**Kick-off memo: mobile glass loading table**

Small glass-cutting workshops still carry jumbo sheets from rack to bench by hand, with three or four people. We will build a self-propelled suction loading table for them. One operator fetches a sheet, lays it down, scores it by hand and breaks it. We plan 60 a year.

**Glass and racks**
- Sheets from 2,440 x 1,830 to 3,660 x 2,800 mm, 3 to 19 mm thick, up to 500 kg.
- They stand on their long edge, 400 mm above the floor, leaning back 5°.
- With its body parked, the machine must reach glass 1.0 m beyond the table's edge. The floor is clear to within 300 mm of the glass.

**Work**
- From facing the rack to sheet on the table: 60 s.
- One person must be able to slide the largest sheet about on the table, and break it along and across without lifting it.
- Table surface 800 mm high, to suit existing benches.

**Moving about**
- Parking bay 4.1 x 2.5 m; mass up to 1,600 kg.
- At least 15 m/min, turning on the spot, over hollows of 8 mm in old concrete.
- The operator must be able to stand clear of the glass.

**Safety**
- The grip must hold twice the sheet's weight, as EN 13155 asks of vacuum lifters.
- A stop or power cut must not drop the sheet; it must hold for five minutes.

**Supply**
- 380 V, 50 Hz, 7 kW connected load; shop air at 6 bar.

**Money and means**
- Customers will pay about €12,000, so material and labour should stay near €8,000.
- We are a steel fabrication shop with some turning and woodwork. We have no machine that can bore a large welded frame, and 60 a year won't pay for moulds or casting patterns.

**Design reasoning**

## What the glass asks for

The largest 19 mm sheet weighs 3.66 x 2.8 x 0.019 x 2,500 = 487 kg, so 500 kg (4.9 kN) is the load. On the rack its middle is 1,800 mm above the floor. The smallest sheet fixes where the cups may stand. The bay fixes the table: 2.5 m cannot hold one as wide as the largest sheet, so that sheet will overhang.

## Getting a sheet from upright to flat

| Choice | Taken | Alternative | Why it loses |
|---|---|---|---|
| Loading | two arms rising through slots in the table | tilt the whole top | a 300 kg top adds 300 x 9.81 x 1.05 = 3.1 kN m; the arms add about 1 |
| Front support | castors that run out with the arms | castors fixed to the chassis | at full reach, about 9 kN m of tipping against 9 of table |
| Tilt | one central cylinder | one at each arm | a second cylinder, and flow sharing |
| Drive wheels | sprung | rigid | a hollow takes the load off a wheel |
| Deck | 18 mm plywood on tube | 8 mm steel plate | about 430 kg, some 350 more, which breaks the mass limit |

The table is 3,700 x 2,100 mm. Its slots are 250 wide and stop 120 short of the back edge, so the top stays in one piece.

The arms stand 1,090 each side of centre. Each has four 210 mm cups, which span 2,390 mm, leaving 25 mm at each end of the smallest sheet. The pivot is at x 1,060, z 280. With the arms flat, glass on the bottomed cups lies 520 above the pivot, level with the felt. The arms then sink 5° more, which takes even the nearest lip about 10 mm below it.

## Reaching the rack without tipping

A carriage runs 600 mm on four combined rollers, captive in two guide profiles. It carries pivots, cylinder, hydraulic pack and front castors.

Tipping is worst with the sheet raised and the carriage home. Sheet and arms give up to 5.3 kN m about the castors, with the arms at 100°; some 1,000 kg of table holds down with about 9. The sprung drive wheels push up against half of that, so by itself the table would let the rear castors lift a little: 5.3 + 4.5 - 9 leaves 0.8 kN m lacking. Two steel bars of 80 x 60, each 1,330 long and 100 kg together, are therefore welded behind the rear beam, and add 100 x 9.81 x 1.8 = 1.8. The table's 9 is an estimate, so the load left on the rear castors is to be weighed with a full sheet raised. Braking comes on top: at full floor grip, 2.5 kN / 2,050 kg = 1.2 m/s², the sheet alone adds 500 x 1.2 x 1.8 = 1.1, against 1.0 left. Softer brakes or more ballast must be worked out.

## Tilt

The largest sheet asks most when flat: 4.9 kN x 1.57 m (0.05 of it from the rack's lean), plus about 1 kN m of arms, is 8.7 kN m. The cylinder's lever there is 163 mm, so it holds 53 kN. Bore 80 at 14 MPa gives 70 kN, or 11.5 kN m. Its ends are the stops; counterbalance valves are the brake.

- **Cross beam, 100 x 100 x 5:** each half carries 4.35 kN m in torsion; 4.35e6 / (2 x 95² x 5) = 48 MPa.
- **Cup bar:** at the first slot, about 3.0 kN m on 31.7 cm³ is 95 MPa.
- **Spine plates:** two of 15 mm tie the cylinder's anchor to the pivot. The thrust passes 291 mm above the middle of their 131 mm neck: 15.5 kN m / 85.8 cm³, plus 14 MPa of tension, is about 195 MPa. At the 16 MPa relief it is near 290, so S235 would yield. They are S355, with R30 in the hollow corners.

Since we cannot bore a large frame, the arms hang on three spherical bearings. The middle one locates them; the outer two float on their pins. Pin seats are bored in loose plates and held on setting pins during welding. Each hub is bored in its own small fork.

## Holding the glass

The vacuum switches are set to 85 kPa, and the arms wait for them. On a 200 mm circle a cup then pulls 2.67 kN, so eight pull 21.4 kN. With friction of 0.5 they carry 10.7 kN upright. Two circuits serve alternate cups; one alone carries 5.3 kN against 4.9. Dry vane pumps end near 85 kPa, so the pump is an oil-lubricated one.

The lightest sheet (328 N), with eight cups and stems of about 16 N each, presses the springs home against 430 N. That is close, so it is to be tried, with softer springs in reserve.

A 19 L tank, check valves and latching valves keep the grip without power. The vacuum pump stays live after an emergency stop.

## Axes: need against supply

| Axis | Needs | Has |
|---|---|---|
| Travel | 2,050 kg x 9.81 x 0.03 = 0.60 kN | 2 x 130 N m / 0.1 m = 2.6 kN; floor grip about 2.5 |
| Carriage | about 0.4 kN rolling, more while castors swing round | 2.6 kN through two 10B chains |
| Tilt | 8.7 kN m | 11.5 kN m |
| Breaking bars | to be tested | 1.7 kN from each of ten cylinders |

Both drives use brake motors with size 63 worm boxes of 50:1. The travel motors are 0.55 kW, as 0.75 would take the motor plates alone past 7 kW. The 200 mm wheels run at 17.6 m/min; opposed, they turn the table on the spot. The carriage motor is 0.75 kW, for 10.7 m/min.

Each drive wheel hangs in a hinged frame. Its spring gives 1,040 N at twice the wheel's lever, which with the unit's weight puts about 2.5 kN on the wheel. The wheel can fall 10.6 mm.

## A table that floats and breaks

The frame's tubes enclose plenums fed by a side-channel blower, relieved at 3 kPa. The thickest glass needs 0.47 kPa. Air leaves by 3 mm holes on a 200 grid. Cherry bars, flush with the felt, rise 10 mm under a score: four in line along the table and one across.

## Materials and processes

| Pieces | Material | Process and what it asks |
|---|---|---|
| Chassis, deck frame, bar carriers | S235 tube | sawn, drilled; square cuts |
| Arms, carriage rails | S355 tube | sawn, slots milled |
| Spine plates, inner cheeks, cranks | S355 plate | plasma cut, pin seats bored |
| Lugs, brackets | S235 plate | laser cut, tapped |
| Ballast bars | S235 flat bar | sawn |
| Axles, cross shaft, pins, stems | C45 | bright bar sawn or turned |
| Hubs; cup sleeves | S235; phosphor bronze | turned |
| Panels, fascias, control box | DC01 | laser cut, folded, painted |
| Deck boards; lippings and bars | plywood; cherry | routed; sawn |

Gearmotors, bearings, castors, guides, chains, cylinders, cups, pumps and controls are bought, including the radio, so no circuit board is needed.

## Lines, assembly and service

Everything for the carriage runs in one energy chain: four vacuum hoses, two air tubes and the cables. Hoses continue inside the arms.

The chassis gets its rear castors and drive units first. The carriage, complete with arms, rolls in from the front. Cross shaft, chains, pumps and control box follow while the top is open. The deck frame goes on with 16 M8 screws through 16 mm holes, which absorb weld errors. The boards are bedded in sealant, so major work below means lifting the deck off.

## Check against the brief

The model below still lacks the fold-out rests, the interlock that holds cups and arms until they are out, and the further support for thin glass; no table may be released without them.

- **Sheets, 500 kg:** met for lifting the weight, missed for laying down the largest. Thin glass isn't shown: flat, the largest sheet hangs 1.08 m past the last cups, where 3 mm sees at least 3 x 74 x 1.08² / 0.003² = 29 MPa; further support there has to be designed. It overhangs the back edge by 860 mm and needs a trestle until it is cut, the price of the bay width. Since a trestle can be forgotten, rests must fold out from the back edge instead, with ball rollers, as no air floats the glass there. The cups must be unable to grip a sheet, and the arms to lower one, until the rests are out; their hinges, strength and switches are to be worked out.
- **Rack lean:** met; the arms reach 100°.
- **Reach 1.0 m:** met, 1.14 m at the sheet's lower edge. The bumpers stay about 430 mm from the glass.
- **60 s:** about 19 s up, 7 out and back, 12 down, plus gripping; to be tested.
- **Sliding and breaking by one person:** to be tested.
- **Height 800 mm:** met, felt at 800.
- **Bay:** met, 3.71 x 2.21 m over pedal and bumpers.
- **1,600 kg:** estimated at 1,550 with the ballast; to be weighed. That leaves 50 for the lines, the oil, the fold-out rests, the support for thin glass and any more ballast.
- **Travel 15 m/min and turning on the spot:** met, 17.6 m/min.
- **Hollows of 8 mm:** met, 10.6.
- **Operator clear of the glass:** met, by radio.
- **Twice the weight:** not shown yet. At the rack's 5° lean the cups need 4.89 / 0.5 + 0.43 = 10.2 kN of their 21.4, or 2.09; at 80 kPa it would be 1.97, just short. The friction is a guess; below 0.48 the sum falls under 2. It must be measured first, and cup area added if it is lower. One circuit alone gives 1.05 there, too little to be relied on. How soon the pump gets to 85 kPa is to be tested.
- **Stop or power cut, five minutes:** to be tested.
- **Supply:** voltage and air met, 7 kW missed. The motor plates total 2 x 0.55 + 0.75 + 2.2 + 1.1 + 1.5 = 6.65 kW, or 6.8 with the controls' 24 V x 5 A; travel motors of 0.75 kW would make it 7.05 before the controls. Plates give shaft power, though: at about 83% efficiency the motors draw 6.65 / 0.83 = 8.0 kW, so smaller ones must be chosen and their axes worked out again.
- **€8,000:** not costed; quotes and shop hours must be added up before release. One tilt cylinder, plain tube, bought controls and no large boring serve it.
- **Weak spot:** the spine necks see about 195 MPa at every heavy lift, and more at the notch of their corners; fatigue is to be calculated there, then tested.

design.py (build123d, millimetres) builds the pieces and their assembly, and ends with product, the parts list, where each made piece names the folder of its shop programs. Part 1 of 5:

FILE: design.py
"""Mobile single-sided glass loading table: x runs across the table toward the rack, y along it, z up from the floor."""

import math
from functools import cache
from itertools import product as pairs

from build123d import *


UP, DOWN, FRONT, BACK, FAR, NEAR = (Vector(v) for v in ((0, 0, 1), (0, 0, -1), (1, 0, 0), (-1, 0, 0), (0, 1, 0), (0, -1, 0)))
SIDES = (-1, 1)
CLEAR = {4: 4.5, 5: 5.5, 6: 6.6, 8: 9, 10: 11, 16: 17.5}  # clearance holes, ISO 273
PILOT, SUNK_HEAD = 3.3, 9  # for 4.2 tapping screws; for M4, ISO 10642
SPACER_D, SPACER_WALL, WELD_GAP = 20, 4.5, 0.25  # spacers, and the sleeves that keep bolts from crushing a tube

# Table top
TABLE_X, TABLE_Y, DECK_Z = 1050, 1850, 800
SLOT_Y, SLOT_W, SLOT_END = 1090, 250, -930
SLOT_IN, SLOT_OUT = SLOT_Y - SLOT_W / 2, SLOT_Y + SLOT_W / 2
FELT, BOARD, LIP, LIP_H = 3, 18, 10, 20
SHEET, BEND_R = 1.5, 3
FOLD = SHEET + BEND_R
FRAME_TOP = DECK_Z - FELT - BOARD
DECK_TUBE, DECK_PAD = (40, 60, 4), (100, 36, 10)
DECK_SCREW_IN, DECK_FLOAT, BEARER_LUG_T = 25, 4, 8  # each deck screw stands so far inside its bearer, and may lie so far off its place after welding
FRAME_LO, FRAME_Z, HALF = FRAME_TOP - DECK_TUBE[1], FRAME_TOP - DECK_TUBE[1] / 2, DECK_TUBE[0] / 2
RAIL_X, END_TUBE_Y = TABLE_X - SHEET - HALF, TABLE_Y - SHEET - HALF
OUT_TUBE_Y, IN_TUBE_Y = SLOT_OUT + SHEET + HALF, SLOT_IN - SHEET - HALF
RIB_X = 45  # tubes each side of a breaking bar
SHORT_RIB, END_FIELD_Y = END_TUBE_Y - OUT_TUBE_Y - 2 * HALF, (END_TUBE_Y + OUT_TUBE_Y) / 2
NEAR_FIELD_Y = -IN_TUBE_Y + HALF + SHORT_RIB / 2
CROSS_BAR_Y = NEAR_FIELD_Y + SHORT_RIB / 2 + HALF + RIB_X
LONG_RIB, LONG_FIELD_Y = IN_TUBE_Y - CROSS_BAR_Y - RIB_X - 2 * HALF, (IN_TUBE_Y + CROSS_BAR_Y + RIB_X) / 2
FIELD_W, FIELD_X = RAIL_X - RIB_X - 2 * HALF, (RAIL_X + RIB_X) / 2
BAR_W, BAR_H, BAR_GAP, BAR_LIFT, BAR_END = 40, 20, 2, 10, 1805
GROOVE = BAR_W / 2 + BAR_GAP
BOARD_X = (TABLE_X - LIP + GROOVE) / 2
BOARD_SCREWS, BOARD_INSET = (BOARD_X - 300, BOARD_X + 300), 8
AIR_PITCH, AIR_HOLE = 200, 3  # flotation holes
CARRIER = (40, 40, 4)
SHORT_LIFTS, LONG_LIFTS, CROSS_LIFTS = (-170, 170), (-350, 350), (-700, 700)  # bar cylinders
SHORT_SCREWS, LONG_SCREWS, CROSS_SCREWS = (-230, 230), (-500, 0, 500), (-900, -300, 300, 900)
LIFT_PLATE, LIFT_SIDE, LIFT_BODY, LIFT_BOLTS, RECESS = 10, 75.5, 59, 28.25, 3  # compact cylinder 63 x 10, ISO 21287
FLOOR_Z, FLOOR_T = FRAME_LO + 10, 1.5  # plenum floors

# Fascia and cabinet
FASCIA_LO, LINER_LO, RETURN, LINER_LIP = 600, 530, 25, 35
NOTCH_W, NOTCH_TOP = 130, 700  # passes the crank with its keeper and screw heads
END_SCREWS, SIDE_SCREWS, MID_SCREWS, BACK_SCREWS, LINER_SCREWS = (-460, 0, 460), (-250, 250), (-900, -300, 300, 900), (-860, 0, 860), (-880, -300, 300, 880)
CORNER_POST_X, CORNER_POST_SCREWS = TABLE_X - 20, (555, 630, 705)  # down the front edge of each slot liner
BASE_LO, BASE_HI = 90, 190
CAB_X, CAB_Y, CAB_LO, CAB_OPEN, SEAM = 965, 1780, BASE_HI - SHEET, 1240, 1
CORNER_SCREW_X, CORNER_SCREWS = CAB_X - 15, (260, 380, 500)
HANG_X, HANG_Y, SIDE_HANGS, BACK_HANGS = RAIL_X - 10, CAB_Y + 20, (-180, 180), (-700, 0, 700)
DOOR_IN, DOOR_OUT, DOOR_LO, DOOR_HI, DOOR_GAP, DOOR_LIP, DOOR_PIN, DOOR_HOLE = 120, 840, 255, 590, 2, 22, 10, 6.2
DOOR_Z, DOOR_AXIS = (DOOR_LO + DOOR_HI) / 2, DOOR_OUT - DOOR_GAP - DOOR_PIN
LOCK_X, LOCK_Z, BUTTON = 165, 445, 22.5  # 22 mm devices, IEC 60947-5-1
STOP_AT, METER_AT, ISOLATOR_AT, PEDAL_AT, PEDAL_SCREWS = (60, 450), (-60, 455), (-80, 345), (60, 290), (-85, 85)
PEDAL_TUBES = 45
INLET_AT, COUPLING_AT, INLET_BOLTS = (300, 330), (160, 330), 30  # far end panel
RESET_AT, HORN_AT, AERIAL_AT, REMOTE_AT = (130, 450), (220, 450), (-120, 450), (-320, 420)  # far end panel
STAY, STAY_Z, BACK_STAYS, END_STAY, STAY_SCREWS, MULLION_L = (12, 30), BASE_HI + 15, (30, 880), (40, 20), (10, CAB_Y - 16), 400  # behind the panels
FRONT_STAYS = (STAY_Z, 370, 460)
EARTH_Z, DOOR_EARTH, PANEL_EARTH, VENT_EARTH, MAIN_EARTH_Z = 350, 790, 880, (390, 330), 250  # earth studs
STUD_FLANGE = 1  # weld studs, ISO 13918

# Chassis
BASE_Z = (BASE_LO + BASE_HI) / 2
BIG, FLAT, SMALL, POST, DUCT = (100, 100, 4), (50, 100, 4), (50, 50, 4), (50, 50, 4), (60, 40, 2)
REAR_X, SIDE_Y, SIDE_END, END_Y, PORTAL_X = -850, 900, 820, 1555, 500
REAR_FACE = REAR_X + FLAT[0] / 2
BALLAST = (1330, 80, 60)  # two bars behind the rear beam, 50 kg each
MID_POST_Y, END_POST_Y, BEARER_LO = 880, 1290, FRAME_LO - DECK_PAD[2] - POST[1]
FRONT_STAY_Y = END_POST_Y - (POST[0] + STAY[0]) / 2
TRACK, TRACK_WAY, TRACK_BACK = (103.2, 40, 7.7), 70.8, SIDE_Y - BIG[0] / 2  # guide profile Standard 1 NbV, for combined rollers
CASTOR_R, CASTOR_TRAIL, CASTOR_BOLTS = 75, 50, [(i * 52.5, j * 42.5) for i, j in pairs(SIDES, SIDES)]
REAR_CASTOR = (-680, 1100)
TRAY_T, UNIT_AT, UNIT_BOLTS = 12, (-735, 1355), [(i * 85, j * 55) for i, j in pairs(SIDES, SIDES)]
DUCT_X, DUCT_Z, DUCT_END, DUCT_TAPS, DUCT_FEED = -PORTAL_X - (POST[0] + DUCT[0]) / 2, 385, 1480, (-1430, -545, 545, 1430), 1020
WAY_W, WAY_H, WAY_Z, WAY_END = 210, 28, 360, 1350  # cable tray
WAY_X = -PORTAL_X + (POST[0] + WAY_W) / 2
SPIGOT_D, SPIGOT_L, SPIGOT_HOLE = 38, 45, 32
TANK_D, TANK_L, TANK_Y, TANK_Z, TANK_END, TANK_FOOT, TANK_SOCKET = 200, 650, -450, 330, 6, 42, 15
G_HALF, G_QUARTER = 20.955, 13.157  # pipe threads, ISO 228

# Travel and carriage drives
WHEEL_R, WHEEL_Y, AXLE_BEAMS = 100, 1360, (1300, 1420)
SHAFT_D, KEY_W, KEY_H, KEY_SEAT = 25, 8, 7, 4  # DIN 6885
BLOCK_H, BLOCK_BOLTS, BLOCK_FOOT, COLLAR = 36.5, 52.5, 15, 17.5  # pillow block UCP205
PEDESTAL_TAP, PIN_TAP, STAY_TAP = (18, 26), (16, 23), (9, 14)  # thread, and drill to its point
BOX_FACE, BOX_HUB, BOX_PCD, WORM, TORQUE_T, SPACER = 53, 56, 95, 63, 6, 24  # worm gearbox, size 63
TORQUE_EAR = (150, BLOCK_H + SMALL[1] / 2)
BOX_Y = AXLE_BEAMS[0] - SMALL[0] / 2 - SPACER - TORQUE_T - BOX_FACE
AXLE_FROM, AXLE_TO = BOX_Y - 42, AXLE_BEAMS[1] + 25
SWING_X, SWING_Z, SWING_END, SWING_GAP = -425, WHEEL_R + TORQUE_EAR[1], 455, 22  # each drive wheel rides on a swing frame, 10 up and 10 down
LONG_SLEEVE, SWING_BOSS, SWING_BUSH, SWING_LUG_T = 180, (32, 176), (23, 21.5, 30, 1.5), 10
COIL_X, COIL_LUG, COIL_PLATE_T, COIL_CAP = 420, (80, 50, 12), 10, (64, 8)
COIL_D, COIL_WIRE, COIL_FREE, COIL_TURNS = 56, 7, 213, 13  # 1040 N fitted, which puts 2.5 kN on the wheel, and 1.8 kN over a hollow of 10
COIL_L = LONG_SLEEVE - SWING_GAP - COIL_PLATE_T
PITCH, TEETH, CHAIN_SPAN, CHAIN_Y, CHAIN_H = 15.875, 24, 60, 820, 14.7  # roller chain ISO 606 10B
PITCH_R = PITCH / 2 / math.sin(math.pi / TEETH)
SHIM = 0.6  # under the cross shaft's four bearings, which are packed into line
CROSS_X, CROSS_Z, CROSS_END, CROSS_BOX_Y = -700, BASE_HI + SMALL[1] + SHIM + BLOCK_H, SIDE_Y + 25, 300
BOX_BEARINGS = 110  # a bearing so far to each side of the gearbox takes the reaction of its torque plate
COUPLING_GAP, COUPLING_KEY = 1, 27
IDLER_X, IDLER_Y, CHAIN_LO = CROSS_X + CHAIN_SPAN * PITCH, 860, CROSS_Z - PITCH_R - CHAIN_H / 2
TENSION_AT = (IDLER_X - 40, 845)
GUARD_L, GUARD_H, GUARD_TOP, GUARD_FOOT, GUARD_T, GUARD_SCREWS = 220, 165, 128, 26, 2, (80, 16)
SPROCKET_GUARD_Y, IDLER_GUARD_Y = 930, 915

# Carriage
STROKE = 600
ROLLER_X, ROLLER_D, ROLLER_BOSS = (-520, 130), 70.1, 32
ROLLER_PLAY = (TRACK_WAY - ROLLER_D) / 2
BUFFER_D, BUFFER_Y = 30, 826
BUFFER_X = (ROLLER_X[0] - (ROLLER_D + BUFFER_D) / 2, ROLLER_X[1] + STROKE + (ROLLER_D + BUFFER_D) / 2)
TRACK_X, TRACK_L = sum(BUFFER_X) / 2, 2 * SIDE_END - sum(BUFFER_X)
RAIL, RAIL_Y, RAIL_TAIL = (50, 100, 5), 767, -570
NOSE_X, TAIL_X = 940, -70  # front and rear cross tubes
FRONT_CASTOR, CASTOR_PAD_T = (NOSE_X, 1020), 20  # these run out with the carriage, so that the sheet cannot tip the table
SPINE_IN, SPINE_T, SPINE_NECK = 52, 15, 215
NECK_R = 30  # in both hollow corners of the neck
SPINE_OUT = SPINE_IN + SPINE_T
SUPPORT_Y, SUPPORT_GAP, CHEEK_T, SUPPORT_X, SUPPORT_LO, SUPPORT_HI = 970, 180, 12, 1150, 140, 290
INNER_CHEEK_T = 20  # the whole support hangs on its throat
CHEEK_IN = SUPPORT_Y - SUPPORT_GAP / 2 - INNER_CHEEK_T
BUMPER, BUMPER_AT, BUMPER_L = (80, 80, 4), (1120, 1055), 135
TOE_X, TOE_LO, SHELF_Z, SHELF_T = 1025, 50, 105, 10
FOOT_X, FOOT_STROKE, FOOT_SIDE, FOOT_BODY, FOOT_BOLTS = 1110, 60, 65.5, 105, 23.25  # compact cylinder 50 x 60, ISO 21287
FOOT_LIFT = 45  # of the pad over a level floor; it keeps the nose from slewing while the cups are pressed on, and the castors bear the sheet
DOG_X, DOG_L, DOG_T, DOG_END, LINK_SCREWS = -460, 70, 8, 848, 15.9  # K1 attachment, ISO 606: holes 31.8 apart, platform 10.3 from the pins
RUN_OUT = 40  # the carriage sensors trip so far before the buffers
DOG_TOP, LIMIT_X, LIMIT_Y, LIMIT_Z = BASE_HI + 2 * DOG_T, (DOG_X + RUN_OUT - DOG_L / 2, DOG_X + STROKE - RUN_OUT + DOG_L / 2), 880, 206
TUBE_WAY, SPINE_WINDOW, HOSE_WAY = (1022, 170), (110, 255), (330, 225)  # ways for the foot's air tubes, the pack's cables and the far arm's hoses
DRAG_W, DRAG_H, DRAG_WALL, DRAG_PITCH, DRAG_R, DRAG_END, DRAG_BASE, DRAG_SCREWS = 141, 35, 8, 46, 100, 50, 2, 45  # energy chain 125 x 25
DRAG_Y, DRAG_FIXED, DRAG_MOVING, DRAG_LINKS = -450, -200, 0, 12  # its ends, and the links of its upper run that never roll
DRAG_LO, DRAG_SIDE, DRAG_HANGER_T = BASE_HI + SHEET, 82, 4
TROUGH_X, TROUGH_Y = (-160, 900), (-530, -220)
EYE_L, HOSE_EYES, HOSE_X, HOSE_Z, SPINE_EYE = 20, (-620, 250, 620), 954, 204, 620  # on the nose tube and the far spine plate
BRACKET_X, BRACKET_W, BRACKET_Y, BRACKET_H, BRACKET_T, BRACKET_EYE = 990, 70, (1030, 1215), 80, 4, 272  # holds the hoses beside each arm's foot
PACK_Y, PACK_T, PACK_BOLTS = 430, 10, [(i * 105, j * 30) for i, j in pairs(SIDES, SIDES)]

# Tilt; the arms are drawn about the pivot with x toward the cups and z toward the tips
PIVOT_X, PIVOT_Z, TILT, TILT_MAX = 1060, 280, 91, 100
PARK = 5  # the arms sink so far past flat, which takes every cup 10 or more under the felt
PIN_D, PIN_PLAY, PIN_SEAT, HUB_D, HUB_BORE, END_PLAY = 40, 0.05, 40.2, 80, 56, 0.5  # the seats leave a pin the play that a welding jig needs
BEARING_D, BEARING_W, BALL_D, BALL_W, BEARING_TIGHT = 62, 22, 53, 28, 0.02  # spherical plain bearing GE 40, ISO 12240-1
CLIP_D, CLIP_T, CLIP_GROOVE = 65, 2, 2.15  # circlip 62, DIN 472
KEEPER_T, KEEPER_REACH, PIN_SCREWS = 6, 55, 10
ANCHOR = (-60, 430)
RAM_BORE, RAM_ROD, RAM_STROKE, RAM_CLOSED = 80, 45, 495, 835  # its ends are the stops, parked and just past fully raised
SENSOR_R, SENSOR_ANGLES, SENSOR_SLOT, SENSOR_RIM = 70, (225, 192, 130), 19, 20  # they trip at flat (release), 33 degrees (slow) and 95 (raised)
SENSOR_SET = 4  # degrees each way, for the first and the last
ARM = (100, 100, 5)
ARM_HALF, CAP_T = ARM[0] / 2, 4
CUPS, CUP_D, STANDOFF, CUP_TRAVEL, CUP_RIBS = [480 + 435 * k for k in range(4)], 210, 120, 20, 5
ARM_FACE = DECK_Z - PIVOT_Z - (STANDOFF - CUP_TRAVEL - CUP_RIBS)  # with the arms flat, a sheet on the ribs of the bottomed cups is level with the felt
BEAM_AT, ELBOW, ARM_TIP = (20, 145), 180, 1945
ARM_X = ARM_FACE - ARM_HALF
KNEE_ANGLE = 45
KNEE_Z = BEAM_AT[1] + (ARM_X - ELBOW) * math.tan(math.radians(KNEE_ANGLE))
FOOT_END = BEAM_AT[0] - ARM_HALF + CAP_T
EYE, EYE_R, CRANK_IN, CRANK_T, BOSS_R = (160, 272), 45, 26, 15, 52
HANGER_Y, HANGER_T = 56, 12
HOSE_HOLES, CONDUIT_HOLE = ((-2, 130), (20, 168)), (115, 150)
ARM_SLOT, SLOT_SHIFT, WINDOW = (180, 31), 10, (180, 58)
STEM_D, STEM_BORE, SLEEVE_D, SLEEVE_IN, SLEEVE_FLANGE, CUP_BACK, CUP_SEAT, STEM_HEAD = 20, 10.2, 30, 18, 6, 72, 102, 14
SLEEVE_RIM, SLEEVE_PILOT, SLEEVE_RELIEF, STEM_HEAD_D, STEM_THREAD, PORT = 48, 26, (4, 27.6), 28, 16, (11.8, 72, 12)
SLEEVE_FLATS, STEM_SOCKET, SLOT_NUT, CUP_VALVE = 41, (10, 8), (90, 56, 10), 20
SPRING_D, SPRING_WIRE, SPRING_FREE, SPRING_COILS = 32, 2.5, 88, 12  # 28 N fitted and 54 N pressed home, so that the lightest sheet too lands on bottomed cups
FEELER_Z, FEELER_Y, FEELER_PLATE, FEELER_SCREWS = 1145, -SLOT_Y - 12, (70, 65, 5), [(52, -20), (52, 20)]
LEVER_AT, LEVER_TIP = (ARM_FACE + 70, FEELER_Z - 45), (47, -32)
FEELER_WAY = CUPS[2] + SLOT_SHIFT - (ARM_SLOT[0] - ARM_SLOT[1]) / 2  # its cable leaves by the end of a cup slot
SHEET_MIDDLE = 1520  # of the largest sheet, 2800 high on a rack 400 high

# Control box
PLATE_Y, PLATE_T, PLATE_X, PLATE_LO, PLATE_SCREWS = -END_Y - POST[0] / 2 - STUD_FLANGE, 2, 900, 222, (260, 580)
PLATE_H, SEAL, SEAL_GAP, SEAL_SQUEEZE = MULLION_L + 2 * PLATE_T, (3, 12), 3, 1.2  # the seal is squeezed between the edges of its walls and the end panel
BOX_DEPTH = CAB_Y - SHEET - SEAL_GAP + PLATE_Y - PLATE_T
DIN_X, DIN_L, DIN_ROWS, DIN_SCREWS = -450, 620, (520, 320), (-300, 300)  # top-hat rail, EN 60715
INVERTERS, INVERTER_Z, INVERTER_SCREWS = (200, 310, 420, 600), 470, 78
VALVES_AT, VALVE_SCREWS, EARTH_AT = (0, 290), 90, (-140, 255)
DUMP_AT, DUMP_SCREWS, POST_EARTH_Z = (100, 490), 38, 300
BREAKER_X, CONTACTOR_X, STARTER_X, FUSE_X, RELAY_X, SUPPLY_X, TERMINALS_X, PLC_X, RADIO_X = -200, -280, (-350, -420), -500, -580, -680, -220, -380, -620
GUTTER_Z, SIGNAL_WAYS, MAINS_WAY, PEDAL_WAY = sum(DIN_ROWS) / 2, (-250, -190), (ISOLATOR_AT[0], 360), (40, 400)
PLATE_WAYS = [(x, GUTTER_Z) for x in STARTER_X + SIGNAL_WAYS] + [(x, DIN_ROWS[1]) for x in INVERTERS] + [MAINS_WAY, PEDAL_WAY]


# ---------------------------------------------------------------- features

def section(w, h, wall, x=0):
    """Cold-formed hollow section across x."""
    with BuildSketch(Plane.YZ.offset(x)) as s:
        RectangleRounded(w, h, 1.5 * wall)
        RectangleRounded(w - 2 * wall, h - 2 * wall, 0.5 * wall, mode=Mode.SUBTRACT)
    return s.sketch


def hull(*spots):
    """The outline round corners (x, y) and circles (x, y, r), given anticlockwise; a corner may be a hollow one."""
    spots = [(Vector(s[0], s[1]), s[2] if len(s) > 2 else 0) for s in spots]
    lines = []
    for (a, ra), (b, rb) in zip(spots, spots[1:] + spots[:1]):
        way, lean = (b - a).normalized(), (ra - rb) / (b - a).length
        out = way * lean + Vector(way.Y, -way.X) * math.sqrt(1 - lean ** 2)
        lines.append((a + out * ra, b + out * rb, way))
    with BuildSketch() as s:
        with BuildLine():
            for (a, b, _), (c, _, _) in zip(lines, lines[1:] + lines[:1]):
                Line(a, b)
                if (c - b).length > 1e-6:
                    TangentArc(b, c, tangent=b - a)
        make_face()
    return s.sketch


def rod(d, start, way, length, mode=Mode.ADD):
    with Locations(Plane(start, z_dir=way)):
        Cylinder(d / 2, length, align=(Align.CENTER, Align.CENTER, Align.MIN), mode=mode)


def holes(d, depth, way, points):
    with Locations(*[Plane(p, z_dir=way) for p in points]):
        Cylinder(d / 2, depth, align=(Align.CENTER, Align.CENTER, Align.MIN), mode=Mode.SUBTRACT)


def tapped_blind(d, core, depths, points, way=DOWN):
    holes(d, depths[0], way, points)
    holes(core, depths[1] - 0.3 * core, way, points)
    with Locations(*[Plane(Vector(p) + way * depths[1], z_dir=-way) for p in points]):
        Cone(0, core / 2, 0.3 * core, align=(Align.CENTER, Align.CENTER, Align.MIN), mode=Mode.SUBTRACT)


def cutouts(d, points):
    with Locations(*points):
        Circle(d / 2, mode=Mode.SUBTRACT)


def block(xs, ys, zs, round_by=0, mode=Mode.ADD):
    """A box between the given faces, its upright edges rounded."""
    with BuildSketch(Plane.XY.offset(min(zs))) as s:
        with Locations((sum(xs) / 2, sum(ys) / 2)):
            w, h = abs(xs[1] - xs[0]), abs(ys[1] - ys[0])
            RectangleRounded(w, h, round_by) if round_by else Rectangle(w, h)
    extrude(s.sketch, amount=abs(zs[1] - zs[0]), mode=mode)


def hexagon(across, z, height, mode=Mode.ADD):
    with BuildSketch(Plane.XY.offset(z)) as s:
        RegularPolygon(across / 2, 6, major_radius=False)
    extrude(s.sketch, amount=height, mode=mode)


def turn(*profile, mode=Mode.ADD):
    """Revolves (radius, z) points about z."""
    with BuildSketch(Plane.XZ) as s:
        Polygon(*profile, align=None)
    revolve(s.sketch, Axis.Z, mode=mode)


def flange(a, b, leg, outward=False, t=SHEET, r=BEND_R):
    """A square flange on the edge a to b (anticlockwise round a web that lies under z = 0); leg is measured over the outside."""
    a, b = Vector(*a), Vector(*b)
    along = (b - a).normalized()
    fold = 1 if outward else -1
    with BuildSketch(Plane(a + (0, 0, r if outward else -t - r), x_dir=along.cross(UP), z_dir=along * -fold)) as s:
        Circle(r + t)
        Circle(r, mode=Mode.SUBTRACT)
        Rectangle(r + t, r + t, align=(Align.MIN, Align.MAX), mode=Mode.INTERSECT)
        with Locations((r, 0)):
            Rectangle(t, leg - r - t, align=Align.MIN)
    extrude(s.sketch, amount=(b - a).length, dir=along)


def mitre(x, angle, keep):
    """Cuts a tube along x at x, leaning by angle in the x-z plane; keep is the side that stays, 1 or -1."""
    split(bisect_by=Plane((x, 0, 0), z_dir=FRONT.rotate(Axis.Y, angle) * keep))


def keyseat(x, length):
    with BuildSketch(Plane.XY.offset(SHAFT_D / 2 - KEY_SEAT)) as s:
        with Locations((x, 0)):
            SlotOverall(length, KEY_W)
    extrude(s.sketch, amount=KEY_SEAT, mode=Mode.SUBTRACT)


def keyed_bore(z0, z1):
    rod(SHAFT_D + 0.04, (0, 0, z0), UP, z1 - z0, Mode.SUBTRACT)
    block((-KEY_W / 2, KEY_W / 2), (0, SHAFT_D / 2 + KEY_H - KEY_SEAT + 0.3), (z0, z1), mode=Mode.SUBTRACT)


def plain_tube(length, size):
    with BuildPart() as p:
        extrude(section(*size), amount=length / 2, both=True)
    return p.part


def plain_plate(w, h, t, corner=0):
    with BuildPart() as p:
        block((-w / 2, w / 2), (-h / 2, h / 2), (0, t), corner)
    return p.part


def round_tube(d, wall, length):
    with BuildPart() as p:
        with BuildSketch():
            Circle(d / 2)
            Circle(d / 2 - wall, mode=Mode.SUBTRACT)
        extrude(amount=length)
    return p.part


def shifted(origin, offsets):
    return [(origin[0] + dx, origin[1] + dy) for dx, dy in offsets]


def polar(r, angle, origin=(0, 0)):
    return origin[0] + r * math.cos(math.radians(angle)), origin[1] + r * math.sin(math.radians(angle))


# ---------------------------------------------------------------- chassis weldment

def make_rear_beam():
    with BuildPart() as p:
        extrude(section(*FLAT), amount=END_Y + FLAT[0] / 2, both=True)
        holes(SPACER_D + WELD_GAP, FLAT[1], DOWN, [(TANK_Y + s * (TANK_L / 2 + TANK_FOOT), 0, FLAT[1] / 2) for s in SIDES])
    return p.part


def make_ballast_bar():
    """Keeps the rear castors down while a full sheet is raised."""
    return plain_plate(*BALLAST)


def make_side_beam():
    middle = (SIDE_END + REAR_FACE) / 2
    with BuildPart() as p:
        extrude(section(*BIG), amount=SIDE_END - middle, both=True)
        holes(4, BIG[1], DOWN, [(IDLER_X + s * GUARD_SCREWS[0] - middle, IDLER_GUARD_Y + GUARD_SCREWS[1] - SIDE_Y, BIG[1] / 2) for s in SIDES])
    return p.part


def make_end_beam():
    return plain_tube(PORTAL_X + FLAT[0] / 2 - REAR_FACE, FLAT)


def make_outrigger():
    with BuildPart() as p:
        extrude(section(*FLAT), amount=(END_Y - FLAT[0] / 2 - SIDE_Y - BIG[0] / 2) / 2, both=True)
        holes(7, FLAT[2], UP, [(0, 0, -FLAT[1] / 2)])  # weld vent
    return p.part


def make_axle_beam():
    """Two make a swing frame."""
    with BuildPart() as p:
        extrude(section(*SMALL), amount=SWING_END, both=True)
        holes(SPACER_D + WELD_GAP, SMALL[1], UP, [(s * BLOCK_BOLTS, 0, -SMALL[1] / 2) for s in SIDES])
        holes(SPACER_D + WELD_GAP, SMALL[0], FAR, [(s * TORQUE_EAR[0], -SMALL[0] / 2, 0) for s in SIDES])
        holes(SWING_BOSS[0] + WELD_GAP, SMALL[0], FAR, [(SWING_X, -SMALL[0] / 2, 0)])
        holes(6, SMALL[2], DOWN, [(COIL_X, 0, SMALL[1] / 2)])
    return p.part


def make_swing_boss():
    return round_tube(SWING_BOSS[0], (SWING_BOSS[0] - SWING_BUSH[0]) / 2, SWING_BOSS[1])


def make_swing_lug():
    reach = SWING_X + PORTAL_X - FLAT[0] / 2
    with BuildPart() as p:
        with BuildSketch():
            add(hull((-reach, -40), (0, 0, 20), (-reach, 20)))
            cutouts(CLEAR[10], [(0, 0)])
        extrude(amount=SWING_LUG_T / 2, both=True)
    return p.part


def make_long_sleeve():
    """Clamped by its bolt: the pin of a swing frame, or the post of its spring."""
    return round_tube(SPACER_D, SPACER_WALL, LONG_SLEEVE)


def make_spring_lug():
    """Holds the spring's post, and stops the swing frame's fall."""
    (length, width, t), root = COIL_LUG, PORTAL_X - FLAT[0] / 2 - COIL_X
    with BuildPart() as p:
        block((root - length, root), (-width / 2, width / 2), (-t, 0))
        holes(10, t, DOWN, [(0, 0)])
    return p.part


def make_spring_plate():
    with BuildPart() as p:
        with BuildSketch():
            RectangleRounded(2 * (SWING_END - COIL_X), AXLE_BEAMS[1] - AXLE_BEAMS[0] + SMALL[0], 6)
            cutouts(SPIGOT_HOLE, [(0, 0)])
            cutouts(CLEAR[6], [(0, y - WHEEL_Y) for y in AXLE_BEAMS])
        extrude(amount=COIL_PLATE_T)
    return p.part


def make_spring_guide():
    """Its top meets the cap, and stops the swing frame's rise."""
    return round_tube(SPIGOT_D, 2, COIL_L - SWING_GAP)


def make_spring_cap():
    return round_tube(COIL_CAP[0], (COIL_CAP[0] - CLEAR[10]) / 2, COIL_CAP[1])


def make_wheel_spring():
    return round_tube(COIL_D, COIL_WIRE, COIL_L)


def make_axle_sleeve():
    return round_tube(SPACER_D, SPACER_WALL, SMALL[1])


def make_tank_sleeve():
    return round_tube(SPACER_D, SPACER_WALL, FLAT[1])


def make_track():
    w, h, web = TRACK
    with BuildPart() as p:
        with BuildSketch(Plane.YZ):
            Rectangle(w, h, align=(Align.CENTER, Align.MIN))
            with Locations((0, web)):
                Rectangle(TRACK_WAY, h, align=(Align.CENTER, Align.MIN), mode=Mode.SUBTRACT)
        extrude(amount=TRACK_L / 2, both=True)
        holes(CLEAR[10], w, NEAR, [(x - TRACK_X, w / 2, TRACK_BACK - BUFFER_Y) for x in BUFFER_X])
    return p.part


def make_tray():
    with BuildPart() as p:
        block((REAR_X - 12, -PORTAL_X - 75), (SIDE_Y + 32, END_Y + 12), (0, TRAY_T), 6)
        holes(10, TRAY_T, UP, shifted(REAR_CASTOR, CASTOR_BOLTS))
        holes(8, TRAY_T, UP, shifted(UNIT_AT, UNIT_BOLTS))
        holes(4, TRAY_T, UP, [(CROSS_X + s * GUARD_SCREWS[0], SPROCKET_GUARD_Y + GUARD_SCREWS[1]) for s in SIDES])
    return p.part


def pedestal(back):
    with BuildPart() as p:
        block((back, 80), (-SMALL[0] / 2, SMALL[0] / 2), (-SMALL[1] / 2, SMALL[1] / 2))
        tapped_blind(10, 8.5, PEDESTAL_TAP, [(s * BLOCK_BOLTS, 0, SMALL[1] / 2) for s in SIDES])
    return p.part


def make_pedestal():
    return pedestal(-80)


def make_gearbox_pedestal():
    """Reaches forward from the rear beam."""
    return pedestal(REAR_X - FLAT[0] / 2 + 10 - CROSS_X)


def make_block_shim():
    with BuildPart() as p:
        with BuildSketch():
            SlotOverall(140, 38)
            cutouts(CLEAR[10], [(s * BLOCK_BOLTS, 0) for s in SIDES])
        extrude(amount=SHIM)
    return p.part


def make_torque_lug():
    reach = CROSS_X - TORQUE_EAR[1] - REAR_FACE
    with BuildPart() as p:
        with BuildSketch():
            add(hull((0, -25), (reach, 0, 18), (0, 45)))
            cutouts(10, [(reach, 0)])
        extrude(amount=10)
    return p.part


def make_idler_bracket():
    with BuildPart() as p:
        with BuildSketch():
            add(hull((-70, 0), (70, 0), (28, CROSS_Z - BASE_HI + 15, 12), (-48, CROSS_Z - BASE_HI + 15, 12)))
            with Locations((0, CROSS_Z - BASE_HI)):
                SlotOverall(40, CLEAR[16], mode=Mode.SUBTRACT)
        extrude(amount=4, both=True)
    return p.part


def make_tension_lug():
    with BuildPart() as p:
        with BuildSketch():
            Rectangle(2 * (IDLER_Y - TENSION_AT[1]), 30)
            cutouts(8, [(0, 0)])
        extrude(amount=4, both=True)
    return p.part


def make_sensor_bracket():
    with BuildPart() as p:
        with BuildSketch():
            add(hull((-18, 0), (18, 0), (0, LIMIT_Z - BASE_HI + 2, 18)))
            cutouts(18, [(0, LIMIT_Z - BASE_HI)])
        extrude(amount=3, both=True)
    return p.part


def make_post():
    with BuildPart() as p:
        extrude(section(*POST), amount=(BEARER_LO - BASE_HI) / 2, both=True)
        holes(7, POST[2], FAR, [(0, -POST[0] / 2, 0)])  # weld vent
    return p.part


def panel_stay(length):
    """Welded to the chassis, and ends at x = 0 against a panel."""
    with BuildPart() as p:
        block((-length, 0), (-STAY[0] / 2, STAY[0] / 2), (-STAY[1] / 2, STAY[1] / 2))
        tapped_blind(4, PILOT, STAY_TAP, [(0, 0, 0)], BACK)
    return p.part


def make_front_stay():
    return panel_stay(CAB_X - SHEET - PORTAL_X + FLAT[0] / 2)


def make_back_stay():
    return panel_stay(CAB_X - SHEET + REAR_FACE)


def make_end_stay():
    with BuildPart() as p:
        block((END_Y - FLAT[0] / 2, CAB_Y - FOLD), (-END_STAY[0] / 2, END_STAY[0] / 2), (0, END_STAY[1]))
        tapped_blind(4, PILOT, STAY_TAP, [(STAY_SCREWS[1], s * STAY_SCREWS[0], END_STAY[1]) for s in SIDES])
    return p.part


def make_mullion():
    """Backs the middle of an end panel against a hand or foot on its controls."""
    return plain_tube(MULLION_L, CARRIER)


def make_bearer_lug():
    """Stands out from the side of a bearer; its wide hole takes up the errors of two weldments."""
    with BuildPart() as p:
        with BuildSketch():
            Rectangle(2 * DECK_SCREW_IN, DECK_PAD[1])
            cutouts(8 + 2 * DECK_FLOAT, [(0, 0)])
        extrude(amount=-BEARER_LUG_T)
    return p.part


def make_middle_bearer():
    return plain_tube(2 * (IN_TUBE_Y + DECK_PAD[1] / 2), POST)


def make_end_bearer():
    with BuildPart() as p:
        extrude(section(*POST), amount=END_TUBE_Y - END_FIELD_Y + DECK_PAD[1] / 2, both=True)
        holes(4, POST[2], UP, [(HANG_Y - END_FIELD_Y, 0, -POST[1] / 2)])
    return p.part


def make_air_duct():
    with BuildPart() as p:
        extrude(section(*DUCT), amount=DUCT_END, both=True)
        holes(SPIGOT_HOLE, DUCT[2], DOWN, [(y, 0, DUCT[1] / 2) for y in DUCT_TAPS])
        holes(SPIGOT_HOLE, DUCT[2], UP, [(DUCT_FEED, 0, -DUCT[1] / 2)])
    return p.part


def make_duct_cap():
    return plain_plate(DUCT[0], DUCT[1], 3, 1.5 * DUCT[2])


def make_spigot():
    return round_tube(SPIGOT_D, 2, SPIGOT_L)


def open_tray(length, width):
    x, y = length / 2, width / 2 - FOLD
    block((-x, x), (-y, y), (-SHEET, 0))
    flange((-x, -y), (x, -y), WAY_H, outward=True)
    flange((x, y), (-x, y), WAY_H, outward=True)


def make_cable_tray():
    with BuildPart() as p:
        open_tray(2 * WAY_END, WAY_W)
    return p.part


def drag_screws(x, y):
    return [(x + DRAG_END / 2, y + s * DRAG_SCREWS) for s in SIDES]


def make_chain_hanger():
    """Hangs from the rear bearer; its flange carries the fixed end of the energy chain."""
    t, x0, x1 = DRAG_HANGER_T, DRAG_FIXED - 15, DRAG_FIXED + DRAG_END + 15
    seat, root = DRAG_LO + 2 * DRAG_R, POST[0] / 2 - 6
    with BuildPart() as p:
        with BuildSketch():
            add(hull((x0, seat + t), (x1, seat + t), (x1, seat + 60), (root - PORTAL_X, BEARER_LO), (-root - PORTAL_X, BEARER_LO), (-root - PORTAL_X, BEARER_LO - 50), (x0, seat + 40)))
        extrude(amount=-t)
        flange((x0, seat + t), (x1, seat + t), 2 * DRAG_SIDE, outward=True, t=t, r=t)
        holes(4, t, NEAR, [(x, seat, z) for x, z in drag_screws(DRAG_FIXED, DRAG_SIDE)])
    return p.part


def make_tank_shell():
    return round_tube(TANK_D, 4, TANK_L)


def make_tank_end():
    drop = TANK_Z - BASE_HI - 3 * TANK_END
    with BuildPart() as p:
        with BuildSketch():
            add(hull((-28, -drop), (28, -drop), (28, 12 - drop), (0, 0, TANK_D / 2 + 6), (-28, 12 - drop)))
            cutouts(16, [(0, 0)])
        extrude(amount=-TANK_END)
        flange((-28, -drop), (28, -drop), TANK_FOOT + 20, outward=True, t=TANK_END, r=2 * TANK_END)
        holes(CLEAR[10], TANK_END, FAR, [(0, BASE_HI - TANK_Z, TANK_FOOT - TANK_END)])
    return p.part


# ---------------------------------------------------------------- shafts and drive fittings

def make_axle():
    with BuildPart() as p:
        rod(SHAFT_D, (AXLE_FROM - WHEEL_Y, 0, 0), FRONT, AXLE_TO - AXLE_FROM)
        chamfer(p.edges().filter_by(GeomType.CIRCLE), 1)
        keyseat(0, 40)
        keyseat(BOX_Y - WHEEL_Y, 70)
    return p.part


def make_cross_shaft():
    """Either half, from the coupling outward."""
    with BuildPart() as p:
        rod(SHAFT_D, (COUPLING_GAP, 0, 0), FRONT, CROSS_END - COUPLING_GAP)
        keyseat(COUPLING_KEY, 40)
        keyseat(CHAIN_Y + 12, 40)
        keyseat(CROSS_BOX_Y, 70)
    return p.part


BOX_BOLTS = [polar(BOX_PCD / 2, a) for a in range(45, 360, 90)]


def make_torque_plate():
    with BuildPart() as p:
        with BuildSketch():
            add(hull((0, 0, 62), (-TORQUE_EAR[0], TORQUE_EAR[1], 20)))
            cutouts(46, [(0, 0)])
            cutouts(CLEAR[8], BOX_BOLTS)
            cutouts(CLEAR[10], [(-TORQUE_EAR[0], TORQUE_EAR[1])])
        extrude(amount=TORQUE_T)
    return p.part


def make_torque_spacer():
    return round_tube(SPACER_D, SPACER_WALL, SPACER)


def make_idler_spacer():
    return round_tube(25, 4, IDLER_Y - CHAIN_Y - 9)


def make_chain_guard():
    """Stands on its foot outside a chain wheel, and reaches over it."""
    x, low, top = GUARD_L / 2, 2 * GUARD_T, GUARD_H - 2 * GUARD_T
    with BuildPart() as p:
        block((-x, x), (low, top), (-GUARD_T, 0))
        flange((-x, low), (x, low), GUARD_FOOT, outward=True, t=GUARD_T, r=GUARD_T)
        flange((x, top), (-x, top), GUARD_TOP, t=GUARD_T, r=GUARD_T)
        holes(CLEAR[4], GUARD_T, FAR, [(s * GUARD_SCREWS[0], 0, GUARD_SCREWS[1]) for s in SIDES])
    return p.part


# ---------------------------------------------------------------- carriage weldment

PIVOT = (PIVOT_X, PIVOT_Z)


def pin_seat(at, keeper_angle):
    cutouts(PIN_SEAT, [at])
    cutouts(8, [polar(KEEPER_REACH, keeper_angle, at)])


def make_spine_plate():
    """Takes the cylinder's thrust from its anchor to the middle pivot; its toe carries the floor foot."""
    release, raised = ([polar(SENSOR_R, a + s * SENSOR_SET, PIVOT) for s in SIDES] for a in SENSOR_ANGLES[::2])
    slow = polar(SENSOR_R, SENSOR_ANGLES[1], PIVOT)
    with BuildPart() as p:
        with BuildSketch() as outline:
            add(hull((TAIL_X - 65, BASE_LO - 6), (TOE_X - 20, BASE_LO - 6), (TOE_X, TOE_LO), (SUPPORT_X, TOE_LO), (SUPPORT_X, SHELF_Z + 6), (FOOT_X - 28, SHELF_Z + 6),
                     (FOOT_X - 28, 180), (*PIVOT, 50), (*raised[0], SENSOR_RIM), (*raised[1], SENSOR_RIM), (*slow, SENSOR_RIM),
                     (980, SPINE_NECK), (800, SPINE_NECK), (*ANCHOR, 55), (TAIL_X - 65, BASE_HI + 10)))
            fillet(outline.vertices().filter_by_position(Axis.Y, SPINE_NECK - 1, SPINE_NECK + 1), NECK_R)
            pin_seat(PIVOT, -90)
            pin_seat(ANCHOR, 0)
            cutouts(SENSOR_SLOT, [slow])
            for slot in (release, raised):
                add(hull(*[(*end, SENSOR_SLOT / 2) for end in slot]), mode=Mode.SUBTRACT)
            cutouts(24, [TUBE_WAY])
            cutouts(150, [SPINE_WINDOW])
            cutouts(100, [HOSE_WAY])
        extrude(amount=SPINE_T / 2, both=True)
    return p.part


def make_spine_tie():
    with BuildPart() as p:
        extrude(section(*BIG), amount=SPINE_IN, both=True)
        holes(7, BIG[2], UP, [(0, 0, -BIG[1] / 2)])  # weld vent
    return p.part


def make_nose_tube():
    with BuildPart() as p:
        extrude(section(*BIG), amount=(CHEEK_IN - SPINE_OUT) / 2, both=True)
        holes(7, BIG[2], UP, [(0, 0, -BIG[1] / 2)])  # weld vent
    return p.part


TAIL_Y = (RAIL_Y - RAIL[0] / 2 + SPINE_OUT) / 2


def make_tail_tube():
    with BuildPart() as p:
        extrude(section(*BIG), amount=TAIL_Y - SPINE_OUT, both=True)
        holes(7, BIG[2], UP, [(0, 0, -BIG[1] / 2)])  # weld vent
    return p.part


def make_pack_plate():
    with BuildPart() as p:
        block((-125, 125), (-60, 60), (0, PACK_T), 6)
        holes(8, PACK_T, UP, PACK_BOLTS)
    return p.part


RAIL_MID = (RAIL_TAIL + NOSE_X - BIG[0] / 2) / 2


def make_carriage_rail():
    """The front roller sits high and the rear one low, each against the flange that it loads as the chassis hangs on the carriage."""
    with BuildPart() as p:
        extrude(section(*RAIL), amount=RAIL_MID - RAIL_TAIL, both=True)
        holes(ROLLER_BOSS + WELD_GAP, RAIL[0], FAR, [(x - RAIL_MID, -RAIL[0] / 2, s * ROLLER_PLAY) for x, s in zip(ROLLER_X, SIDES)])
    return p.part


def make_roller_boss():
    return round_tube(ROLLER_BOSS, ROLLER_BOSS / 2 - 12, RAIL[0])


def make_castor_pad():
    """Lies on the nose tube, and reaches out over its castor."""
    with BuildPart() as p:
        with BuildSketch():
            add(hull((-42, -270), (42, -270), (60, -55, 10), (60, 52, 10), (-60, 52, 10), (-60, -55, 10)))
            cutouts(10, CASTOR_BOLTS)
        extrude(amount=CASTOR_PAD_T)
    return p.part


def make_dog_pad():
    return plain_plate(50, 30, DOG_T)


def make_chain_dog():
    with BuildPart() as p:
        block((-DOG_L / 2, DOG_L / 2), (RAIL_Y - 22 - CHAIN_Y, DOG_END - CHAIN_Y), (0, DOG_T), 4)
        holes(5, DOG_T, UP, [(0, s * LINK_SCREWS) for s in SIDES])
    return p.part


def make_inner_cheek():
    with BuildPart() as p:
        with BuildSketch():
            add(hull((NOSE_X - 58, BASE_LO - 6), (NOSE_X + 58, BASE_LO - 6), (TOE_X, SUPPORT_LO), (SUPPORT_X, SUPPORT_LO), (SUPPORT_X, SUPPORT_HI), (*PIVOT, 48), (NOSE_X + 66, BASE_HI), (NOSE_X - 58, BASE_HI)))
            cutouts(PIN_SEAT, [PIVOT])
            cutouts(CLEAR[8], [(NOSE_X, BASE_Z), (PIVOT_X, SUPPORT_LO + 25)])  # jig holes
        extrude(amount=INNER_CHEEK_T / 2, both=True)
    return p.part


def make_outer_cheek():
    with BuildPart() as p:
        with BuildSketch():
            add(hull((PIVOT_X, SUPPORT_LO), (SUPPORT_X, SUPPORT_LO), (SUPPORT_X, SUPPORT_HI), (*PIVOT, 48)))
            pin_seat(PIVOT, -90)
        extrude(amount=CHEEK_T / 2, both=True)
    return p.part


def make_support_plate():
    return plain_plate(SUPPORT_GAP, SUPPORT_HI - SUPPORT_LO, CHEEK_T)


def make_bumper():
    with BuildPart() as p:
        extrude(section(*BUMPER), amount=BUMPER_L / 2, both=True)
        holes(7, BUMPER[2], UP, [(0, 0, -BUMPER[1] / 2)])  # weld vent
    return p.part


def make_bumper_cap():
    return plain_plate(BUMPER[0], BUMPER[1], 3, 1.5 * BUMPER[2])


def make_foot_shelf():
    """Open to the front, so that the cylinder slides out from under the pivot."""
    with BuildPart() as p:
        with BuildSketch():
            Rectangle(2 * (SUPPORT_X - FOOT_X), 2 * SPINE_IN)
            with Locations((SUPPORT_X - FOOT_X, 0)):
                SlotCenterToCenter(2 * (SUPPORT_X - FOOT_X), 24, mode=Mode.SUBTRACT)
            cutouts(CLEAR[8], [(s * FOOT_BOLTS, s * FOOT_BOLTS) for s in SIDES])
        extrude(amount=-SHELF_T)
    return p.part


def make_toe_plate():
    return plain_plate(2 * SPINE_IN, SHELF_Z - SHELF_T - TOE_LO, 6)


TROUGH_AT = (sum(TROUGH_X) / 2, sum(TROUGH_Y) / 2)


def make_chain_trough():
    """The energy chain unrolls in it, and the hoses run forward beside the chain"""
    with BuildPart() as p:
        open_tray(TROUGH_X[1] - TROUGH_X[0], TROUGH_Y[1] - TROUGH_Y[0])
        holes(PILOT, SHEET, DOWN, drag_screws(DRAG_MOVING - TROUGH_AT[0], DRAG_Y - TROUGH_AT[1]))
    return p.part


def make_hose_eye():
    return plain_tube(EYE_L, DECK_TUBE)


def make_hose_bracket():
    """Reaches out under an arm's foot from the castor pad."""
    x, t, edge = BRACKET_W / 2, BRACKET_T, BRACKET_Y[1] - 2 * BRACKET_T
    with BuildPart() as p:
        block((-x, x), (BRACKET_Y[0], edge), (-t, 0))
        flange((x, edge), (-x, edge), BRACKET_H, outward=True, t=t, r=t)
    return p.part


# ---------------------------------------------------------------- pivots

SUPPORT_HUB, MIDDLE_HUB = 2 * HANGER_Y + HANGER_T + 12, 2 * (SPINE_IN - 4)
SUPPORT_PIN, SPINE_PIN, CRANK_PIN = INNER_CHEEK_T + SUPPORT_GAP + CHEEK_T, 2 * SPINE_OUT, 2 * (CRANK_IN + CRANK_T)


def hub(length):
    """Its spherical bearing is pressed against the shoulder, and kept by a circlip."""
    r, bore, seat, mouth, groove = HUB_D / 2, HUB_BORE / 2, (BEARING_D - BEARING_TIGHT) / 2, BEARING_D / 2 + 0.5, CLIP_D / 2
    z, w = length / 2, BEARING_W / 2
    with BuildPart() as p:
        turn((bore, -w), (bore, 1 - z), (bore + 1, -z), (r - 1, -z), (r, 1 - z), (r, z - 1), (r - 1, z), (mouth + 1, z), (mouth, z - 1), (mouth, w + 7), (seat, w + 5),
             (seat, w + CLIP_GROOVE), (groove, w + CLIP_GROOVE), (groove, w), (seat, w), (seat, -w))
    return p.part


def make_support_hub():
    return hub(SUPPORT_HUB)


def make_middle_hub():
    return hub(MIDDLE_HUB)


def make_pivot_spacer():
    """A pair locates the middle bearing, and so the arms; the outer bearings float on their pins."""
    return round_tube(48.3, 3.2, SPINE_IN - (BALL_W + END_PLAY) / 2)


def pin(length):
    r = (PIN_D - PIN_PLAY) / 2
    with BuildPart() as p:
        turn((0, -length), (r - 2, -length), (r, 2 - length), (r, -0.5), (r - 0.5, 0), (0, 0))
        turn((0, -length), (2.5, -length), (0, 2.5 - length), mode=Mode.SUBTRACT)  # centre
        tapped_blind(8, 6.8, PIN_TAP, [(0, s * PIN_SCREWS, 0) for s in SIDES])
    return p.part


def make_support_pin():
    return pin(SUPPORT_PIN)


def make_spine_pin():
    return pin(SPINE_PIN)


def make_crank_pin():
    return pin(CRANK_PIN)


def make_keeper():
    with BuildPart() as p:
        with BuildSketch():
            add(hull((0, 0, 24), (KEEPER_REACH, 0, 13)))
            cutouts(CLEAR[8], [(KEEPER_REACH, 0)] + [(0, s * PIN_SCREWS) for s in SIDES])
        extrude(amount=KEEPER_T)
    return p.part


# ---------------------------------------------------------------- arm frame

CRANK_KEEPER = 240


def make_cross_beam():
    with BuildPart() as p:
        extrude(section(*ARM), amount=SLOT_Y - ARM_HALF, both=True)
        holes(7, ARM[2], UP, [(SLOT_Y / 2, 0, -ARM_HALF)])  # weld vent
    return p.part


def arm_foot(side, ways):
    with BuildPart() as p:
        extrude(section(*ARM), amount=ELBOW - FOOT_END + ARM_HALF)
        mitre(ELBOW - FOOT_END, -KNEE_ANGLE / 2, -1)
        for (x, z), d in ways:
            holes(d, ARM[2], FAR * -side, [(x - FOOT_END, side * ARM_HALF, z - BEAM_AT[1])])
    return p.part


def make_near_foot():
    return arm_foot(-1, [(hole, 24) for hole in HOSE_HOLES] + [(CONDUIT_HOLE, 32)])


def make_far_foot():
    return arm_foot(1, [(hole, 24) for hole in HOSE_HOLES])


KNEE_L = math.hypot(ARM_X - ELBOW, KNEE_Z - BEAM_AT[1])


def make_knee():
    with BuildPart() as p:
        extrude(section(*ARM), amount=KNEE_L / 2 + ARM_HALF, both=True)
        mitre(-KNEE_L / 2, KNEE_ANGLE / 2, 1)
        mitre(KNEE_L / 2, -KNEE_ANGLE / 2, -1)
    return p.part


def make_cup_bar():
    """Lies along x from the knee, with the cups on its -z side."""
    with BuildPart() as p:
        extrude(section(*ARM, -ARM_HALF), amount=ARM_TIP - CAP_T - KNEE_Z + ARM_HALF)
        mitre(0, KNEE_ANGLE / 2, 1)
        for size, z in ((ARM_SLOT, -ARM_HALF), (WINDOW, ARM_HALF - ARM[2])):
            with BuildSketch(Plane.XY.offset(z)):
                with Locations(*[(cup + SLOT_SHIFT - KNEE_Z, 0) for cup in CUPS]):
                    SlotOverall(*size)
            extrude(amount=ARM[2], mode=Mode.SUBTRACT)
    return p.part


def make_arm_cap():
    return plain_plate(ARM[0], ARM[1], CAP_T, 1.5 * ARM[2])


def make_crank():
    x, z = BEAM_AT
    with BuildPart() as p:
        with BuildSketch():
            add(hull((0, 0, BOSS_R), (*EYE, EYE_R), (x - 48, z + 52, 14)))
            cutouts(HUB_D + 0.4, [(0, 0)])
            pin_seat(EYE, CRANK_KEEPER)
            cutouts(CLEAR[8], [(x, z / 2)])  # jig hole
            with Locations(BEAM_AT):
                RectangleRounded(ARM[0] + 0.4, ARM[1] + 0.4, 1.5 * ARM[2], mode=Mode.SUBTRACT)
        extrude(amount=CRANK_T / 2, both=True)
    return p.part

def make_hanger():
    x, z = BEAM_AT
    with BuildPart() as p:
        with BuildSketch():
            add(hull((0, 0, BOSS_R), (x + 42, z - ARM_HALF), (x - 42, z - ARM_HALF)))
            cutouts(HUB_D + 0.4, [(0, 0)])
        extrude(amount=HANGER_T / 2, both=True)
    return p.part


def make_feeler_plate():
    w, h, t = FEELER_PLATE
    with BuildPart() as p:
        with BuildSketch():
            Rectangle(w, h, align=(Align.MIN, Align.CENTER))
            cutouts(5, FEELER_SCREWS)
        extrude(amount=t)
    return p.part


# ---------------------------------------------------------------- cup suspension

SLEEVE_NOSE, STEM_TIP = CUP_BACK - CUP_TRAVEL, CUP_SEAT + 9


def make_sleeve():
    """M30 x 1.5 inside the arm, tightened from outside by the flats on its flange; its nose pilots the spring and stops the cup."""
    r, rim, nose, bore, relief, root = SLEEVE_D / 2, SLEEVE_RIM / 2, SLEEVE_PILOT / 2, STEM_D / 2, SLEEVE_RELIEF[0], SLEEVE_RELIEF[1] / 2
    with BuildPart() as p:
        turn((bore + 0.5, -SLEEVE_IN), (r - 1, -SLEEVE_IN), (r, 1 - SLEEVE_IN), (r, -relief), (root, -relief), (root, 0), (rim, 0), (rim, SLEEVE_FLANGE), (nose, SLEEVE_FLANGE),
             (nose, SLEEVE_NOSE - 1), (nose - 1, SLEEVE_NOSE), (bore + 0.5, SLEEVE_NOSE), (bore, SLEEVE_NOSE - 0.5), (bore, 0.5 - SLEEVE_IN))
        for s in SIDES:
            block((-rim, rim), (s * SLEEVE_FLATS / 2, s * rim), (0, SLEEVE_FLANGE), mode=Mode.SUBTRACT)
    return p.part


def make_sleeve_nut():
    """Passes through the window, and is too long to turn in the arm"""
    with BuildPart() as p:
        with BuildSketch():
            RectangleRounded(*SLOT_NUT[:2], 6)
            cutouts(SLEEVE_D, [(0, 0)])
        extrude(amount=SLOT_NUT[2])
    return p.part


def make_stem():
    """M16 x 1.5 for the cup's nut, G1/4 in the head for the valve; a hexagon key in the tip holds it against both."""
    r, rim, tip, bore, head = (STEM_D - PIN_PLAY) / 2, STEM_HEAD_D / 2, STEM_THREAD / 2, STEM_BORE / 2, -SLEEVE_IN - STEM_HEAD
    with BuildPart() as p:
        turn((bore, head), (rim - 1, head), (rim, head + 1), (rim, -SLEEVE_IN), (r, -SLEEVE_IN), (r, CUP_BACK - 0.5), (r - 0.5, CUP_BACK), (tip, CUP_BACK), (tip, STEM_TIP - 1),
             (tip - 1, STEM_TIP), (bore + 0.5, STEM_TIP), (bore, STEM_TIP - 0.5))
        tapped_blind(G_QUARTER, PORT[0], (PORT[2], PORT[1] + 0.3 * PORT[0]), [(0, 0, head)], UP)
        hexagon(STEM_SOCKET[0], STEM_TIP - STEM_SOCKET[1], STEM_SOCKET[1], Mode.SUBTRACT)
    return p.part


def make_cup_spring():
    return round_tube(SPRING_D, SPRING_WIRE, CUP_BACK - SLEEVE_FLANGE)


# ---------------------------------------------------------------- deck frame

def deck_rail(length, sides, unders):
    """Its outer face looks toward -y."""
    with BuildPart() as p:
        extrude(section(*DECK_TUBE), amount=length / 2, both=True)
        holes(4, DECK_TUBE[2], FAR, [(x, -HALF, 0) for x in sides])
        if unders:
            holes(4, DECK_TUBE[2], UP, [(x, RAIL_X - HANG_X, -DECK_TUBE[1] / 2) for x in unders])
    return p.part


BACK_FASCIA, BACK_PANEL, SIDE_PANEL = TABLE_Y - SHEET, CAB_Y - SHEET, CAB_Y - SHEET - CAB_OPEN
SIDE_PANEL_Y = CAB_OPEN + SIDE_PANEL / 2


def make_back_rail():
    return deck_rail(2 * (END_TUBE_Y + HALF), [s * BACK_FASCIA / 2 + y for s, y in pairs(SIDES, BACK_SCREWS)], [s * BACK_PANEL / 2 + y for s, y in pairs(SIDES, BACK_HANGS)])


def make_end_rail():
    return deck_rail(SHORT_RIB + 4 * HALF, SIDE_SCREWS, SIDE_HANGS)


def make_middle_rail():
    return deck_rail(2 * (IN_TUBE_Y + HALF), MID_SCREWS, ())


def make_bridge_tube():
    return deck_rail(SLOT_W + 2 * SHEET, (-80, 80), ())


def cross_tube(sides):
    """The plenums lie on its +y side, and it passes air from the rear one to the front one."""
    with BuildPart() as p:
        extrude(section(*DECK_TUBE), amount=RAIL_X - HALF, both=True)
        holes(4, DECK_TUBE[2], DOWN, [(s * x, BOARD_INSET, DECK_TUBE[1] / 2) for s, x in pairs(SIDES, BOARD_SCREWS)])
        holes(25, DECK_TUBE[2], NEAR, [(s * x, HALF, 3) for s, x in pairs(SIDES, (120, 380))])
        if sides:
            holes(4, DECK_TUBE[2], FAR, [(x, -HALF, 0) for x in sides])
    return p.part


def make_end_tube():
    return cross_tube([s * TABLE_X / 2 + x for s, x in pairs(SIDES, END_SCREWS)])


def make_slot_tube():
    return cross_tube(LINER_SCREWS)


def make_groove_tube():
    return cross_tube(())


def make_deck_pad():
    with BuildPart() as p:
        with BuildSketch():
            RectangleRounded(*DECK_PAD[:2], 4)
            cutouts(8, [(-DECK_SCREW_IN, 0)])
        extrude(amount=-DECK_PAD[2])
    return p.part


def make_corner_post():
    """Hangs from the deck frame, behind the front edge of a slot liner."""
    with BuildPart() as p:
        block((LINER_LO + 10, FRAME_LO), (-STAY[1] / 2, STAY[1] / 2), (-STAY[0], 0))
        holes(4, STAY[0], DOWN, [(z, 0) for z in CORNER_POST_SCREWS])
    return p.part


def deck_rib(length):
    with BuildPart() as p:
        extrude(section(*DECK_TUBE), amount=length / 2, both=True)
        holes(7, DECK_TUBE[2], UP, [(0, 0, -DECK_TUBE[1] / 2)])  # weld vent
    return p.part


def make_short_rib():
    return deck_rib(SHORT_RIB)


def make_long_rib():
    return deck_rib(LONG_RIB)


def make_joist():
    with BuildPart() as p:
        extrude(section(*CARRIER), amount=FIELD_W / 2, both=True)
        holes(7, CARRIER[2], UP, [(0, 0, -CARRIER[1] / 2)])  # weld vent
        holes(4, CARRIER[2], DOWN, [(x - FIELD_X, 0, CARRIER[1] / 2) for x in BOARD_SCREWS])
    return p.part


def plenum_floor(length, feed=None):
    with BuildPart() as p:
        with BuildSketch():
            Rectangle(FIELD_W, length)
            if feed is not None:
                cutouts(SPIGOT_HOLE, [(DUCT_X + FIELD_X, feed)])
        extrude(amount=FLOOR_T / 2, both=True)
    return p.part


def make_short_floor():
    return plenum_floor(SHORT_RIB)


def make_long_floor():
    return plenum_floor(LONG_RIB)


def make_short_feed_floor():
    return plenum_floor(SHORT_RIB, DUCT_TAPS[0] + END_FIELD_Y)


def make_long_feed_floor():
    return plenum_floor(LONG_RIB, DUCT_TAPS[2] - LONG_FIELD_Y)
